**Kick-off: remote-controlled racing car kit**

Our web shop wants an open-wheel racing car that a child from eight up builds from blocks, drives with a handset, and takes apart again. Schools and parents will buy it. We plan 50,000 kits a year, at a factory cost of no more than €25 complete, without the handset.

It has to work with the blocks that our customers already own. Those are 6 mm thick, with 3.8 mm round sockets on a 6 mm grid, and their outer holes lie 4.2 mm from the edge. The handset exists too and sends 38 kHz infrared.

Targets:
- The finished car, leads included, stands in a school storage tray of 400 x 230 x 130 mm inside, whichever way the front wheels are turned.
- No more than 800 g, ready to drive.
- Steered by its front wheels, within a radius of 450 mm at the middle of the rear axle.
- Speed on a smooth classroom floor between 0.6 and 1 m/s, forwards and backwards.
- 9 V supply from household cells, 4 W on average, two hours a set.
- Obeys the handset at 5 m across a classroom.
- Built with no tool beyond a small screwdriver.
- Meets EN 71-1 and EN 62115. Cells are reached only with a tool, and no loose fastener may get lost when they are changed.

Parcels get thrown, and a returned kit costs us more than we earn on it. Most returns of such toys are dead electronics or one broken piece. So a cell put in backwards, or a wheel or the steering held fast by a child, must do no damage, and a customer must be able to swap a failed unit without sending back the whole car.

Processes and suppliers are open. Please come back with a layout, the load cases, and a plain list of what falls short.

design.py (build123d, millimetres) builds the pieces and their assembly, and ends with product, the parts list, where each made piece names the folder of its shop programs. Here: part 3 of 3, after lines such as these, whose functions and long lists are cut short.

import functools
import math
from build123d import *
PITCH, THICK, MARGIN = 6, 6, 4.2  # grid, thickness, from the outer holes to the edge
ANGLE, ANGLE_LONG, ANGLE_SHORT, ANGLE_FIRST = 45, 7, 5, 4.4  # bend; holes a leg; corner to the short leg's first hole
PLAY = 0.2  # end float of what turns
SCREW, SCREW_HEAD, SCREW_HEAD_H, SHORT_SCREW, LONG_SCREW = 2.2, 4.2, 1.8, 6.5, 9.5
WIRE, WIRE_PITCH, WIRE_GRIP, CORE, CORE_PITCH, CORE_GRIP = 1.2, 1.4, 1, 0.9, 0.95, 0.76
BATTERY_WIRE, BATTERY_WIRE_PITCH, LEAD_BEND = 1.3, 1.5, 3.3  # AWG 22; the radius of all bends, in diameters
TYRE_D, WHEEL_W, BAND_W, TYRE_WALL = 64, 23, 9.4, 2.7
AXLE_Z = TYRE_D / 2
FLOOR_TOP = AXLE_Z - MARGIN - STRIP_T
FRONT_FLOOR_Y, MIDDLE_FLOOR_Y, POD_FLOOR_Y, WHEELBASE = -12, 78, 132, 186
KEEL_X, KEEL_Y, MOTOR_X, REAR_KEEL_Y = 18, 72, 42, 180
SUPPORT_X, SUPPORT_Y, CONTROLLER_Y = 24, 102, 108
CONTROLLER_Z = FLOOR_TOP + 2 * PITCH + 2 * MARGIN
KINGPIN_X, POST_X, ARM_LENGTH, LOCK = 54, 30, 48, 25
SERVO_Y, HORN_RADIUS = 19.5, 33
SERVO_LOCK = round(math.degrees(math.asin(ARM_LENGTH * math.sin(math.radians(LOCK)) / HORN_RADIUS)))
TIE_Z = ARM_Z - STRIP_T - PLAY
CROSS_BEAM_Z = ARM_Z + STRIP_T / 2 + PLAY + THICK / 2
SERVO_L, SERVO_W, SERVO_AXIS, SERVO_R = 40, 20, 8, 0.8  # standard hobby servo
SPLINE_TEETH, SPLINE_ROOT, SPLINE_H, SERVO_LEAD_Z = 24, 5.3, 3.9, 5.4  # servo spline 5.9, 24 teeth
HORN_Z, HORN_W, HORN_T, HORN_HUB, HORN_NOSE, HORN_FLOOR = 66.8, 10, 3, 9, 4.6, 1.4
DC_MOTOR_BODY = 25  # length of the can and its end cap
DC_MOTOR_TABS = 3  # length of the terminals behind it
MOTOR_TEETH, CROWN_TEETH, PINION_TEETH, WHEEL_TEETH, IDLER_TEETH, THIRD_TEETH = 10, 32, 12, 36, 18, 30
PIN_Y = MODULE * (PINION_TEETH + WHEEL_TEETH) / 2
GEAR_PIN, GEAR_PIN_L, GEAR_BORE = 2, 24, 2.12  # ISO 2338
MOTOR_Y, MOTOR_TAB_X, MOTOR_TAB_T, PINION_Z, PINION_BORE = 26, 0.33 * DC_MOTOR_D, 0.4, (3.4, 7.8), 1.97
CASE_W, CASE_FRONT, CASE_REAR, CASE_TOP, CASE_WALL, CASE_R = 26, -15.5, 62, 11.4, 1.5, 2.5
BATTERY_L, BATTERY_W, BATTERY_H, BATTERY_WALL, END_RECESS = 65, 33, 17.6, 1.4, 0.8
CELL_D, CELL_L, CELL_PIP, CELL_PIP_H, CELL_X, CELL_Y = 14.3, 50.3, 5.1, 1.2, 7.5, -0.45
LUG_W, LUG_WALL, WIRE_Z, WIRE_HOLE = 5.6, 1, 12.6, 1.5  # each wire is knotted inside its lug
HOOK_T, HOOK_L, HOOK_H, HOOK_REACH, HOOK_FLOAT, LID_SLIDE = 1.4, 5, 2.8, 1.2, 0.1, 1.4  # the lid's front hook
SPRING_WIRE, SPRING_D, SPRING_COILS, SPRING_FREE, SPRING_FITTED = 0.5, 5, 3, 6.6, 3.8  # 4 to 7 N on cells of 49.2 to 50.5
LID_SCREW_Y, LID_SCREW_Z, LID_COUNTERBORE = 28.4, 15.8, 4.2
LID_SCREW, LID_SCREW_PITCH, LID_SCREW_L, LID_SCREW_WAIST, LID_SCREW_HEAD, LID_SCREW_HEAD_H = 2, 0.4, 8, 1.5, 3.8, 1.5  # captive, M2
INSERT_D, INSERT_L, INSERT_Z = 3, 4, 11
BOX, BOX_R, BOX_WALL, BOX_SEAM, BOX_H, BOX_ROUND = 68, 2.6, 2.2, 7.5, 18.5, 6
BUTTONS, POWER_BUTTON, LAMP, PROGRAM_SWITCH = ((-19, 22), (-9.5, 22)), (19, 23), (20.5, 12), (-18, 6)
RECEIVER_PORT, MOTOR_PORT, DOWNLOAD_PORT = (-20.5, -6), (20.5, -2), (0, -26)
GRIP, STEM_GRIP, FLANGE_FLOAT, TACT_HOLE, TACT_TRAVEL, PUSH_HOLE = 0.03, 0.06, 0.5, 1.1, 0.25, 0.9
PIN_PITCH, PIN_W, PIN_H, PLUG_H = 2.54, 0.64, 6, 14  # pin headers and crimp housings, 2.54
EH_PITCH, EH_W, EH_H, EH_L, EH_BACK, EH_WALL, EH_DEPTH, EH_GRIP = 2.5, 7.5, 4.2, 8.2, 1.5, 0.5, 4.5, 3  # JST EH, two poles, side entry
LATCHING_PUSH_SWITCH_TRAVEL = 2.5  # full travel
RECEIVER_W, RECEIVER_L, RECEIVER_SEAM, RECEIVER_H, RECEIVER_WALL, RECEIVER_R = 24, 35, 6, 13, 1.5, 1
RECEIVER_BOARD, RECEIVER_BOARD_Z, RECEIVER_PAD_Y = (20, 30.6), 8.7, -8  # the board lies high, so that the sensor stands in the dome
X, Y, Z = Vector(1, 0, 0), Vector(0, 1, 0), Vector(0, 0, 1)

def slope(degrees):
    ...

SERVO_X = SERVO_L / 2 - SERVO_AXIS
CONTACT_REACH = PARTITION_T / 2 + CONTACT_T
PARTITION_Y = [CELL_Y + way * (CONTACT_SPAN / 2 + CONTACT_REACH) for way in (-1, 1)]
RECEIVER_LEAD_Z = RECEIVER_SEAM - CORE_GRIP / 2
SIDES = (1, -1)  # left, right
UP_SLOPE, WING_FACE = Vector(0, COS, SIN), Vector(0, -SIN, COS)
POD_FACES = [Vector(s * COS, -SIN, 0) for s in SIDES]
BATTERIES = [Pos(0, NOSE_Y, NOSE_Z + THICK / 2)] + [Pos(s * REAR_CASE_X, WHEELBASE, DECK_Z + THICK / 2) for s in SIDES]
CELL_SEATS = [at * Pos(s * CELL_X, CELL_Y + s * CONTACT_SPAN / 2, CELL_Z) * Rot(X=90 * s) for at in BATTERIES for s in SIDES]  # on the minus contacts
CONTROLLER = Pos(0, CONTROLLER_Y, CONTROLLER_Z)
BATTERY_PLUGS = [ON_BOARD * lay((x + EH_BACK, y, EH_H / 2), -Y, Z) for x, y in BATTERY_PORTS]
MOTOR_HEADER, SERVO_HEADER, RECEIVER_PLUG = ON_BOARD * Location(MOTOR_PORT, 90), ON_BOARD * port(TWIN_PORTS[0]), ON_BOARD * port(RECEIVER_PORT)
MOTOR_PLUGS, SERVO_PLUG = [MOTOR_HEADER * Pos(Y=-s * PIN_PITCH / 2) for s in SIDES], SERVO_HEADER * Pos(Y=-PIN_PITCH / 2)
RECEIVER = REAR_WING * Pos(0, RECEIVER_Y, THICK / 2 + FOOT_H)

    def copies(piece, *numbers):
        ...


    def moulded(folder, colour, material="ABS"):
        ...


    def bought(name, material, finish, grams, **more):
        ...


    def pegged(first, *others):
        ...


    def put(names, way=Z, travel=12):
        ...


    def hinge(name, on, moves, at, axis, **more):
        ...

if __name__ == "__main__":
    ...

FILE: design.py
    def lead(d, colour, *corners):
        """A wire from the first place to the last, which rounds each corner between."""
        corners = [Vector(at) for at in corners]
        ways = [(end - start).normalized() for start, end in zip(corners, corners[1:])]
        through = [(corners[0], ways[0])]
        for at, before, after in zip(corners[1:], ways, ways[1:]):
            reach = LEAD_BEND * d * slope(before.get_angle(after) / 2)
            if reach > PLAY:
                through += [(at - before * reach, before), (at + after * reach, after)]
        return {"d": d, "finish": f"{colour} plastic", "through": [["chassis", at, way] for at, way in through + [(corners[-1], ways[-1])]]}

    GREY, DARK_GREY, LIGHT_GREY, WHITE, BLACK = "#a4a9ad", "#6c6c6e", "#c6c6c8", "#e6e6e6", "#1c1d22"
    RED, BLUE, DARK_BLUE, GREEN, AMBER, ORANGE, PURPLE = "#a81e1c", "#0a84e8", "#0f5c96", "#2f7a18", "#a8560f", "#f56e0c", "#9c14a8"
    SERVO_NAME = "hobby servo standard 40 g, plastic gears, potentiometer, 5 V, 0.4 N m"
    MOTOR_NAME = "small brushed DC motor 130, 6 V, 12500 rpm"
    TACT_NAME, PUSH_NAME = "tactile switch 6 x 6 x 11, through-hole, 1.6 N", "PCB latching push switch 7 x 7, self-locking"
    HANDS = ((1, "left", 1), (2, "right", -1))
    RATIO = CROWN_TEETH / MOTOR_TEETH * (WHEEL_TEETH / PINION_TEETH) ** 2 * THIRD_TEETH / IDLER_TEETH
    MOTOR_RATED, MOTOR_STALL, MOTOR_RPM, GEAR_EFFICIENCY = 0.0007, 0.0036, 12500, 0.72
    BATTERY_PARTS = [("Grey battery body-1", "White battery lid-1"), ("Grey battery body-2", "White battery lid-2"), ("White battery body-1", "Grey battery lid-1")]
    BOARD_PARTS = ["Tactile switch-1", "Tactile switch-2", "Power switch-1", "Lamp-1"]
    KEYS = (("mode key", "Tactile switch-1", "Switch plunger-1", "Button-1", BUTTONS[0], TACT_TRAVEL),
            ("start key", "Tactile switch-2", "Switch plunger-2", "Button-2", BUTTONS[1], TACT_TRAVEL),
            ("power key", "Power switch-1", "Switch stem-1", "Power button-1", POWER_BUTTON, LATCHING_PUSH_SWITCH_TRAVEL))
    SOCKETS = [*copies("Battery socket", 1, 2, 3), "Motor header-1", "Twin header-1", "Receiver header-1"]
    SIDE_PLUGS, TOP_PLUGS = copies("Battery plug", 1, 2, 3), copies("Motor plug", 1, 2) + copies("Signal plug", 1, 2)

    ARCH_Z, LOW_Z = CONTROLLER_Z + 30, FLOOR_TOP + 1.5  # over the plugs; on the floor plates
    BESIDE_BOX, BEFORE_BOX, BEHIND_BOX = -BOX / 2 - 9.8, CONTROLLER_Y - BOX / 2 - 4, CONTROLLER_Y + BOX / 2 + 3.8

    def terminal(case, pole):
        """The solder end of a case's rear contact: plus (1) on the right, minus (-1) on the left."""
        return (BATTERIES[case] * Pos(-pole * CELL_X, PARTITION_Y[1] + CONTACT_REACH, WIRE_Z)).position

    def battery_pin(socket, pole):
        return (BATTERY_PLUGS[socket] * Pos(-pole * EH_PITCH / 2, 0, EH_L + EH_GRIP)).position

    def top_pin(plug_at, k):
        return (plug_at * Pos(k * PIN_PITCH, 0, PIN_PITCH + PLUG_H)).position

    def nose_lead(pole, colour):
        """Along the cross beam, and back over the tie bar, clear of horn and steering arm, to the front socket."""
        start, end, apart = terminal(0, pole), battery_pin(0, pole), pole * BATTERY_WIRE_PITCH / 2
        z, lane = CROSS_BEAM_Z + THICK + 0.5, BESIDE_BOX - apart
        return lead(BATTERY_WIRE, colour, start, (start.X, -3 - apart, start.Z), (-POST_X - apart, -3 - apart, z), (lane, ARM_LENGTH - PITCH, z), (lane, ARM_LENGTH + PITCH, z),
                    (lane, end.Y, end.Z), end)

    def rear_lead(s, pole, colour):
        """Round the case's rear end, forward between the two cases, and round the controller's corner to its socket."""
        start, end = terminal(1 + (s < 0), pole), battery_pin(1 + (s > 0), pole)
        lane, turn = (s + pole / 2) * BATTERY_WIRE_PITCH, WHEELBASE + BATTERY_L / 2 + 6 - s * pole * BATTERY_WIRE_PITCH / 2
        across, along = BEHIND_BOX + BATTERY_WIRE_PITCH - lane, BESIDE_BOX - BATTERY_WIRE_PITCH + lane
        return lead(BATTERY_WIRE, colour, start, (start.X, turn, start.Z), (lane, turn, start.Z), (lane, across, end.Z), (along, across, end.Z), (along, end.Y, end.Z), end)

    def motor_lead(s, plug_at, tab, colour):
        """Out of the gear case's rear wall, forward under the deck, up behind the controller and over to its plug."""
        x, apart, end = s * MOTOR_X, tab * WIRE_PITCH / 2, top_pin(plug_at, -tab / 2)
        tab_y, turn = WHEELBASE + MOTOR_Y + DC_MOTOR_BODY + DC_MOTOR_TABS - 0.6, WHEELBASE + CASE_REAR + 6 - s * apart
        lane, riser = s * (MOTOR_X - CASE_W / 2 - 4) + apart, (end.X - 2 * PITCH, BEHIND_BOX + apart)
        return lead(WIRE, colour, (x - tab * (MOTOR_TAB_X - MOTOR_TAB_T / 2), tab_y, AXLE_Z), (x - apart, tab_y, AXLE_Z), (x - apart, turn, AXLE_Z), (lane, turn, AXLE_Z),
                    (lane, WHEELBASE - 20, AXLE_Z + apart), (*riser, AXLE_Z + apart), (*riser, ARCH_Z + apart), (end.X, end.Y, ARCH_Z + apart), end)

    def servo_core(k, colour):
        """One core of the servo's flat lead: under the tie bar, where its plug passes too, and up in front of the controller."""
        apart, end = k * CORE_PITCH, top_pin(SERVO_PLUG, k)
        x, z, across, riser = SERVO_X + apart, FLOOR_TOP + SERVO_LEAD_Z, ARM_LENGTH + 12 + apart, apart - 16
        return lead(CORE, colour, (x, SERVO_Y + SERVO_W / 2, z), (x, ARM_LENGTH - 12, z), (x, ARM_LENGTH, LOW_Z), (x, across, LOW_Z), (riser, across, LOW_Z),
                    (riser, BEFORE_BOX, LOW_Z), (riser, BEFORE_BOX, ARCH_Z), (end.X, end.Y, ARCH_Z), end)

    def receiver_core(k):
        """One core of the receiver's flat lead: out of its lower end, forward between the rear cases and over the controller."""
        apart, end = k * CORE_PITCH, top_pin(RECEIVER_PLUG, k)
        inside = [(RECEIVER * Pos(at)).position for at in (
            (k * PIN_PITCH, RECEIVER_PAD_Y, RECEIVER_BOARD_Z), (k * PIN_PITCH, RECEIVER_PAD_Y, RECEIVER_LEAD_Z), (apart, RECEIVER_WALL + 1 - RECEIVER_L / 2, RECEIVER_LEAD_Z),
            (apart, -RECEIVER_L / 2 - 16, RECEIVER_LEAD_Z))]
        mitre = -apart * slope(ANGLE / 2)
        return lead(CORE, "light grey", *inside, (apart, CONTROLLER_Y + 22 + mitre, inside[-1].Z), (RECEIVER_PORT[0] + apart, end.Y + 7.5 + mitre, ARCH_Z), (end.X, end.Y, ARCH_Z), end)

    product = {
        "name": "remote-controlled racing car robot, toy block kit",
        "yearly": 50000,
        "pieces": {
            "Plate 11x17": moulded("plate_11x17", GREY),
            "Plate 5x23": moulded("plate_5x23", GREY),
            "Plate 5x11": moulded("plate_5x11", GREY),
            "Plate 3x21": moulded("plate_3x21", BLUE),
            "Plate 3x11": moulded("plate_3x11", DARK_BLUE),
            "Blue plate 3x5": moulded("plate_3x5", BLUE),
            "Amber plate 3x5": moulded("plate_3x5", AMBER),
            "Beam 21": moulded("beam_21", RED),
            "Beam 11": moulded("beam_11", GREEN),
            "Beam 5": moulded("beam_5", DARK_BLUE),
            "Knuckle": moulded("knuckle", DARK_BLUE),
            "Angle beam": moulded("angle_beam", GREEN),
            "Bar 6": moulded("bar_6", PURPLE),
            "Strip 21": moulded("strip_21", WHITE),
            "Strip 11": moulded("strip_11", WHITE),
            "Tie bar": moulded("tie_bar", WHITE),
            "Post": moulded("post", LIGHT_GREY),
            "Pivot pin": moulded("pivot_pin", LIGHT_GREY, "acetal (POM)"),
            "Long shaft": moulded("long_shaft", DARK_GREY, "PA6-GF30"),
            "Short shaft": moulded("short_shaft", DARK_GREY, "PA6-GF30"),
            "Bush": moulded("bush", RED, "acetal (POM)"),
            "Axle sleeve": moulded("axle_sleeve", RED, "acetal (POM)"),
            "Rim": moulded("rim", ORANGE),
            "Tyre": {"folder": "tyre", "material": "TPE", "finish": "#7c7c7c rubber"},
            "Servo cradle": moulded("servo_cradle", DARK_GREY),
            "Servo body": bought(SERVO_NAME, "ABS", f"{DARK_GREY} plastic", 29),
            "Servo top": bought(SERVO_NAME, "ABS", f"{LIGHT_GREY} plastic", 10),
            "Servo output": bought(SERVO_NAME, "PA6", "white plastic", 1),
            "Horn": moulded("horn", ORANGE, "PA6-GF30"),
            "Angle adapter": moulded("angle_adapter", ORANGE),
            "Gear case top": moulded("gear_case_top", LIGHT_GREY),
            "Gear case bottom": moulded("gear_case_bottom", DARK_GREY),
            "Motor": bought(MOTOR_NAME, "steel", "zinc steel", 16.6),
            "Motor shaft": bought(MOTOR_NAME, "steel", "steel", 0.27),
            "Capacitor": bought("ceramic suppression capacitor 100 nF 50 V", "ceramic", "#c88a2a paint", 0.2),
            "Motor pinion": moulded("motor_pinion", "white", "acetal (POM)"),
            "Crown gear": moulded("crown_gear", "white", "acetal (POM)"),
            "Idler gear": moulded("idler_gear", "white", "acetal (POM)"),
            "Third gear": moulded("third_gear", "white", "acetal (POM)"),
            "Output gear": moulded("output_gear", "white", "acetal (POM)"),
            "Gear pin": {"bought": f"ISO2338 {GEAR_PIN}x{GEAR_PIN_L}"},
            "Grey battery body": moulded("battery_body", DARK_GREY),
            "White battery body": moulded("battery_body", LIGHT_GREY),
            "White battery lid": moulded("battery_lid", WHITE),
            "Grey battery lid": moulded("battery_lid", "#8a8a8c"),
            "Battery contact": {"folder": "contact", "material": "phosphor bronze", "finish": "nickel", "flexible": True},
            "Battery spring": {"folder": "battery_spring", "material": "spring steel", "finish": "nickel"},
            "Cell": {"bought": "CELL AA", "grams": 23},
            "Case fuse": bought("resettable PTC strap fuse, 2 A hold, 15 V", "nickel", "nickel", 0.2),
            "Insert": {"bought": f"INSERT M{LID_SCREW}x{INSERT_L}"},
            "Lid screw": bought(f"captive pan-head screw M{LID_SCREW} x {LID_SCREW_L}, waisted", "steel", "zinc steel", 0.26,
                                threads=[{"male": True, "d": LID_SCREW, "pitch": LID_SCREW_PITCH, "from": [0, 0, INSERT_Z - LID_SCREW_Z], "to": [0, 0, -LID_SCREW_L]}]),
            "Controller base": moulded("controller_base", LIGHT_GREY),
            "Controller cover": moulded("controller_cover", BLACK, "PC"),
            "Main board": {"folder": "main_board", "material": "FR4", "finish": "blue plastic"},
            "Tactile switch": bought(TACT_NAME, "PA6", "black plastic", 0.25),
            "Switch plunger": bought(TACT_NAME, "pom", "grey plastic", 0.1),
            "Button": moulded("button", ORANGE),
            "Power switch": bought(PUSH_NAME, "pa66", "black plastic", 0.62),
            "Switch stem": bought(PUSH_NAME, "pom", "white plastic", 0.08),
            "Power button": moulded("power_button", ORANGE),
            "Lamp": bought("LED 3 mm red, 2 V 5 mA, on a spacer", "epoxy", "red plastic", 0.2),
            "Battery socket": bought("JST EH header S2B-EH, side entry, 3 A", "PA6", "white plastic", 0.2),
            "Battery plug": bought("JST EH plug EHR-2, 3 A", "PA6", "white plastic", 0.2),
            "Motor header": bought("pin header 2 x 2, 2.54, 3 A", "PA6", "black plastic", 0.2),
            "Twin header": bought("pin header 2 x 3, 2.54, 3 A", "PA6", "black plastic", 0.3),
            "Receiver header": bought("pin header 1 x 3, 2.54, 3 A", "PA6", "black plastic", 0.15),
            "Motor plug": bought("crimp plug 1 x 2, 2.54, polarised, 3 A", "PA6", "black plastic", 0.3),
            "Signal plug": bought("crimp plug 1 x 3, 2.54, polarised, 3 A", "PA6", "black plastic", 0.45),
            "Receiver base": moulded("receiver_base", DARK_GREY),
            "Receiver cover": moulded("receiver_cover", LIGHT_GREY),
            "Receiver board": {"folder": "receiver_board", "material": "FR4", "finish": "green plastic"},
            "Infrared sensor": bought("infrared receiver module IRM-H638T, 38 kHz, 5 V, top-looking", "epoxy", "black plastic", 0.1),
            "Dome": moulded("dome", "black", "PC"),  # dyed black, clear to infrared
            "Short screw": {"bought": f"TAPPING {SCREW}x{SHORT_SCREW}"},
            "Long screw": {"bought": f"TAPPING {SCREW}x{LONG_SCREW}"},
        },
        "bodies": {
            "chassis": ["Plate 5x23-1"],
            "horn": ["Servo output-1", "Horn-1", "Short screw-1", "Angle adapter-1", "Bar 6-1"],
            "tie bar": ["Tie bar-1", *copies("Short shaft", 1, 2), *copies("Bush", 3, 4)],
            **{key: [stem, cap] for key, _, stem, cap, _, _ in KEYS},
            **{f"{hand} {body}": members for n, hand, _ in HANDS for body, members in {
                "knuckle": [f"Knuckle-{n}", f"Strip 11-{n}", f"Pivot pin-{n}"],
                "front wheel": [f"Rim-{n}", f"Tyre-{n}", f"Long shaft-{n}", f"Axle sleeve-{n}", f"Bush-{n}"],
                "rear wheel": [f"Rim-{n + 2}", f"Tyre-{n + 2}", f"Long shaft-{n + 2}", f"Bush-{n + 4}", f"Output gear-{n}"],
                "third gear": [f"Third gear-{n}"],
                "idler gear": [f"Idler gear-{n}"],
                "crown gear": [f"Crown gear-{n}"],
                "rotor": [f"Motor shaft-{n}", f"Motor pinion-{n}"],
            }.items()},
        },
        "joins": [
            *pegged("Plate 5x23-1", *copies("Beam 21", 1, 2, 3, 4), *copies("Plate 3x11", 1, 2), *copies("Beam 5", 2, 3)),
            *pegged("Plate 11x17-1", *copies("Beam 21", 1, 2), *copies("Angle beam", 1, 2, 3, 4), *copies("Post", 1, 2), "Servo cradle-1"),
            *pegged("Servo cradle-1", "Servo top-1"),
            *[join for nose in ("Plate 5x11-3", "Plate 5x23-2", "Beam 11-1") for join in pegged(nose, *copies("Angle beam", 1, 2, 3, 4))],
            *pegged("Strip 21-1", *copies("Post", 1, 2)),
            *[join for cross in ("Strip 11-3", "Beam 21-5") for join in pegged(cross, *copies("Post", 1, 2), "Beam 5-1")],
            *pegged("Angle adapter-1", "Horn-1", "Bar 6-1"),
            *pegged("Plate 11x17-2", *copies("Gear case top", 1, 2), *copies("Angle beam", 9, 10), BATTERY_PARTS[1][0], BATTERY_PARTS[2][0]),
            *pegged("Plate 3x21-1", *copies("Angle beam", 9, 10), *copies("Strip 11", 4, 5), "Receiver base-1"),
            *pegged("Plate 5x11-3", BATTERY_PARTS[0][0]),
            *pegged("Controller base-1", *copies("Plate 3x11", 1, 2)),
            *[[cap, stem, "press"] for _, _, stem, cap, _, _ in KEYS],

            *[join for n, _, _ in HANDS for join in (
                *pegged(f"Plate 5x11-{n}", f"Beam 21-{n}", f"Plate 3x11-{n}"),
                *pegged(f"Angle beam-{n + 4}", f"Beam 5-{n + 1}", f"Amber plate 3x5-{n}", f"Blue plate 3x5-{n}"),
                *pegged(f"Angle beam-{n + 6}", f"Amber plate 3x5-{n}", f"Blue plate 3x5-{n}"),
                *pegged(f"Strip 11-{n}", f"Knuckle-{n}", f"Pivot pin-{n}"),
                *pegged(f"Short shaft-{n}", "Tie bar-1", f"Bush-{n + 2}"),
                *pegged(f"Long shaft-{n}", f"Rim-{n}", f"Axle sleeve-{n}", f"Bush-{n}"),
                *pegged(f"Long shaft-{n + 2}", f"Rim-{n + 2}", f"Bush-{n + 4}", f"Output gear-{n}"),
                *pegged(f"Gear case bottom-{n}", f"Beam 21-{n + 2}"),
                *pegged(f"Motor pinion-{n}", f"Motor shaft-{n}"),
                [f"Capacitor-{n}", f"Motor-{n}", "solder"])],
            *[[f"Tyre-{n}", f"Rim-{n}", "press"] for n in range(1, 5)],  # stretched over the flanges
            *[[f"Battery contact-{4 * k + n}", body, "clamp"] for k, (body, _) in enumerate(BATTERY_PARTS) for n in range(1, 5)],
            *[join for k, (body, _) in enumerate(BATTERY_PARTS) for join in (
                *[[f"Battery spring-{2 * k + n}", f"Battery contact-{4 * k + 4 - n}", "solder"] for n in (1, 2)],
                *[[f"Case fuse-{k + 1}", f"Battery contact-{4 * k + n}", "solder"] for n in (1, 2)],
                *pegged(body, f"Insert-{k + 1}"))],
            ["Infrared sensor-1", "Receiver board-1", "solder"],
            *[[part, "Main board-1", "solder"] for part in BOARD_PARTS + SOCKETS],
            *[[a, b, "press"] for a, b in zip(SIDE_PLUGS + TOP_PLUGS, SOCKETS[:4] + SOCKETS[3:])],  # plugged, and held by their contacts
        ],
        "joints": [
            # The steering's range is what the program lets the servo turn, about a middle that the mode key trims. Kingpins and tie bar follow it through the loops,
            # 25 degrees each way, and have no stops or ranges of their own
            hinge("steering", "chassis", "horn", (0, SERVO_Y, HORN_Z), Z, range=[-SERVO_LOCK, SERVO_LOCK]),
            *[joint for _, hand, s in HANDS for joint in (
                hinge(f"{hand} kingpin", "chassis", f"{hand} knuckle", (s * KINGPIN_X, 0, AXLE_Z), Z),
                hinge(f"{hand} front wheel", f"{hand} knuckle", f"{hand} front wheel", (s * KINGPIN_X, 0, AXLE_Z), X),
                hinge(f"{hand} rear wheel", "chassis", f"{hand} rear wheel", (s * MOTOR_X, WHEELBASE, AXLE_Z), X),
                hinge(f"{hand} third gear", "chassis", f"{hand} third gear", (s * MOTOR_X, WHEELBASE + PIN_Y, AXLE_Z), X),
                hinge(f"{hand} idler gear", "chassis", f"{hand} idler gear", (s * MOTOR_X, WHEELBASE, AXLE_Z), X),
                hinge(f"{hand} crown gear", "chassis", f"{hand} crown gear", (s * MOTOR_X, WHEELBASE + PIN_Y, AXLE_Z), X),
                hinge(f"{hand} rotor", "chassis", f"{hand} rotor", (s * MOTOR_X, WHEELBASE + MOTOR_Y, AXLE_Z), Y))],
            hinge("tie bar", "left knuckle", "tie bar", (KINGPIN_X, ARM_LENGTH, TIE_Z), Z),
            # The keys spring back inside their switches; the power key latches 1.5 in and lets go at the next push
            *[{"name": key, "type": "slide", "on": "chassis", "moves": key, "at": (CONTROLLER * Pos(*at, BOX_H)).position, "axis": -Z, "range": [0, travel]} for key, _, _, _, at, travel in KEYS],
        ],
        "loops": [
            {"between": ["tie bar", "right knuckle"], "at": [-KINGPIN_X, ARM_LENGTH, TIE_Z], "axis": Z},
            {"between": ["tie bar", "horn"], "type": "slot", "along": Y, "at": [0, SERVO_Y + HORN_RADIUS, TIE_Z], "axis": Z},
        ],
        "couples": [couple for n, hand, _ in HANDS for couple in (
            {"follows": f"{hand} third gear", "drive": f"{hand} rear wheel", "ratio": -WHEEL_TEETH / PINION_TEETH, "between": [f"Third gear-{n}", f"Output gear-{n}"]},
            {"follows": f"{hand} idler gear", "drive": f"{hand} third gear", "ratio": -THIRD_TEETH / IDLER_TEETH, "between": [f"Idler gear-{n}", f"Third gear-{n}"]},
            {"follows": f"{hand} crown gear", "drive": f"{hand} idler gear", "ratio": -WHEEL_TEETH / PINION_TEETH, "between": [f"Crown gear-{n}", f"Idler gear-{n}"]},
            {"follows": f"{hand} rotor", "drive": f"{hand} crown gear", "ratio": CROWN_TEETH / MOTOR_TEETH, "between": [f"Motor pinion-{n}", f"Crown gear-{n}"]})],
        "springs": [{"copy": f"Battery spring-{n}", "from": ["chassis", at.position], "to": ["chassis", (at * Pos(Z=SPRING_FITTED)).position]} for n, at in enumerate(CELL_SEATS, 1)],
        "drives": [
            {"joint": "steering", "by": ["Servo top-1", "Servo output-1"], "rated": 0.13, "peak": 0.4, "speed": 300},
            *[{"joint": f"{hand} rear wheel", "by": [f"Motor-{n}", f"Motor shaft-{n}"], "rated": round(MOTOR_RATED * RATIO * GEAR_EFFICIENCY, 3),
               "peak": round(MOTOR_STALL * RATIO * GEAR_EFFICIENCY, 3), "speed": round(0.8 * MOTOR_RPM * 6 / RATIO)} for n, hand, _ in HANDS],
        ],
        "rolls": {"along": -Y, "wheels": [[f"{hand} {axle} wheel", f"Tyre-{n + k}"] for k, axle in ((0, "front"), (2, "rear")) for n, hand, _ in HANDS]},
        # Rails
        #   9 V: three cases of two AA cells, each with a resettable fuse 2 A, AWG 22 and a 3 A plug of its own; the main board puts them in series.
        #        Then a resettable fuse 2 A, a diode, and a P-channel switch worked by the power key; 2.6 A at most. The key cuts all drives.
        #   5 V, 2 A: step-down converter on the main board, for the ATmega328P, the servo (1 A at stall) and the receiver.
        # Loads and sensors
        #   left and right motor: one bridge of the DRV8848 each, pulsed to 6 V, 1 A at stall; a red and a black wire to a 3 A plug in the motor port.
        #        The controller reads both currents and stops a stalled motor; behind it stands a resettable fuse 0.35 A.
        #   servo: ground, 5 V and pulse; three-core lead to a 3 A plug in the front right port
        #   infrared receiver: ground, 5 V and data; three-core lead to a plug in the receiver port
        "cables": [
            *[nose_lead(pole, colour) for pole, colour in ((1, "red"), (-1, "black"))],
            *[rear_lead(s, pole, colour) for s in SIDES for pole, colour in ((1, "red"), (-1, "black"))],
            *[motor_lead(s, at, tab, colour) for s, at in zip(SIDES, MOTOR_PLUGS) for tab, colour in ((1, "red"), (-1, "black"))],
            *[servo_core(k, colour) for k, colour in ((-1, "brown"), (0, "red"), (1, "orange"))],
            *[receiver_core(k) for k in (-1, 0, 1)],
        ],
        "order": [
            # The modules, as the maker builds them. Leads are soldered, gears greased and the program loaded before a case is shut;
            # it is the builder who puts in the cells
            *[step for n, hand, _ in HANDS for step in (
                {"group": f"{hand} motor", "steps": [{"put": [f"Motor-{n}", f"Motor shaft-{n}"]}, put(f"Motor pinion-{n}", -Y), put(f"Capacitor-{n}")]},
                {"group": f"{hand} pin gears", "steps": [{"put": [f"Gear pin-{n}"]}, put(f"Crown gear-{n}", -X, 20), put(f"Third gear-{n}", X)]},
                {"group": f"{hand} output gears", "steps": [{"put": [f"Output gear-{n}"]}, put(f"Idler gear-{n}", -X, 22)]},
                {"group": f"{hand} gear motor", "steps": [
                    {"put": [f"@{hand} output gears"]}, put(f"@{hand} pin gears", Y), put(f"@{hand} motor", Y), put(f"Gear case bottom-{n}", -Z),
                    put(f"Gear case top-{n}"), put(copies("Short screw", *range(3 * n - 1, 3 * n + 2)), -Z, 18)]})],
            *[{"group": f"battery case {k + 1}", "steps": [
                {"put": [body]}, put(f"Insert-{k + 1}"), put(copies("Battery contact", *range(4 * k + 1, 4 * k + 5)), Z, 14),
                put([f"Case fuse-{k + 1}", *copies("Battery spring", 2 * k + 1, 2 * k + 2)], Z, 14), put(copies("Cell", 2 * k + 1, 2 * k + 2), Z, 18),
                {"put": [lid], "path": [Y * LID_SLIDE, Z * 12]}, put(f"Lid screw-{k + 1}")]} for k, (body, lid) in enumerate(BATTERY_PARTS)],
            {"group": "main board", "steps": [{"put": ["Main board-1"]}, *[put([switch, stem]) for _, switch, stem, *_ in KEYS], put("Lamp-1"), put(SOCKETS),
                                              put([cap for _, _, _, cap, _, _ in KEYS])]},
            {"group": "controller", "steps": [{"put": ["Controller base-1"]}, put("@main board"), put("Controller cover-1", Z, 18), put(copies("Long screw", 1, 2, 3, 4), -Z, 14)]},
            {"group": "receiver board", "steps": [{"put": ["Receiver board-1"]}, put("Infrared sensor-1", WING_FACE)]},
            {"group": "receiver", "steps": [{"put": ["Receiver cover-1"]}, put("Dome-1", -WING_FACE, 20), put("@receiver board", -WING_FACE), put("Receiver base-1", -WING_FACE),
                                            put(copies("Long screw", 5, 6), -WING_FACE, 18)]},
            {"group": "servo", "steps": [{"put": ["Servo body-1", "Servo top-1", "Servo output-1"]}, put("Servo cradle-1", -Z, 30)]},
            {"group": "horn", "steps": [{"put": ["Horn-1"]}, put("Angle adapter-1", -Z), put("Bar 6-1", Y)]},
            *[{"group": f"wheel {n}", "steps": [{"put": [f"Rim-{n}"]}, put(f"Tyre-{n}", X, WHEEL_W + 2)]} for n in range(1, 5)],
            # The car, as the builder puts it together
            *[{"group": f"{hand} knuckle", "steps": [
                {"put": [f"Knuckle-{n}"]}, put(f"Strip 11-{n}"), put(f"Pivot pin-{n}"), put(f"Axle sleeve-{n}", s * X, 18), put(f"Long shaft-{n}", s * X, 32), put(f"Bush-{n}", -s * X)]} for n, hand, s in HANDS],
            {"group": "linkage", "steps": [{"put": ["Tie bar-1"]}, put(copies("Short shaft", 1, 2)), put("@left knuckle", Z, 24), put("@right knuckle", Z, 24), put(copies("Bush", 3, 4))]},
            {"put": ["Plate 5x23-1"]},
            put(copies("Beam 21", 1, 2, 3, 4), -Z),
            put(["Plate 11x17-1", *copies("Plate 5x11", 1, 2)]),
            put("Strip 21-1"), put("Strip 11-3"), put([*copies("Post", 1, 2), "Beam 5-1"], Z, 14),
            put("@linkage", Z, 24), put("Beam 21-5"),
            put("@servo", Z, 24), put("@horn"), put("Short screw-1"),
            put([*copies("Plate 3x11", 1, 2), *copies("Beam 5", 2, 3)]),
            put(copies("Angle beam", 5, 6)),
            *[step for (n, _, s), face in zip(HANDS, POD_FACES) for step in (
                put(f"Amber plate 3x5-{n}", s * X), put(f"Angle beam-{n + 6}", -s * X, 5), put(f"Blue plate 3x5-{n}", face))],
            put("@left gear motor"), put("@right gear motor"), put("Plate 11x17-2"), put("@battery case 2"), put("@battery case 3"),
            put(copies("Angle beam", 9, 10)), put("Plate 3x21-1", WING_FACE), put(copies("Strip 11", 4, 5), UP_SLOPE), put("@receiver", WING_FACE),
            put(copies("Angle beam", 1, 2, 3, 4)), put(["Plate 5x11-3", "Beam 11-1"]), put("Plate 5x23-2", WING_FACE),
            put("@battery case 1"), put("@controller"),
            *[step for n, _, s in HANDS for step in (
                put(f"Long shaft-{n + 2}", s * X, 26), put(f"Bush-{n + 4}", s * X, 24), put(f"@wheel {n + 2}", s * X, 24), put(f"@wheel {n}", s * X, 24))],
            put(SIDE_PLUGS, -X, 8), *[put(name) for name in TOP_PLUGS],
        ],
        "show": [
            {"move": {"power key": 1.5}, "seconds": 0.4},
            {"move": {"roll": 200}, "seconds": 1.5},
            {"move": {"steering": SERVO_LOCK}, "seconds": 0.7},
            {"move": {"steering": -SERVO_LOCK}, "seconds": 1.2},
            {"move": {"steering": 0}, "seconds": 0.7},
            {"move": {"roll": 0}, "seconds": 1.5},
        ],
        "spec": {"grams": 720, "volts": 9, "watts": 4, "run_hours": 2, "use": "toy"},
    }
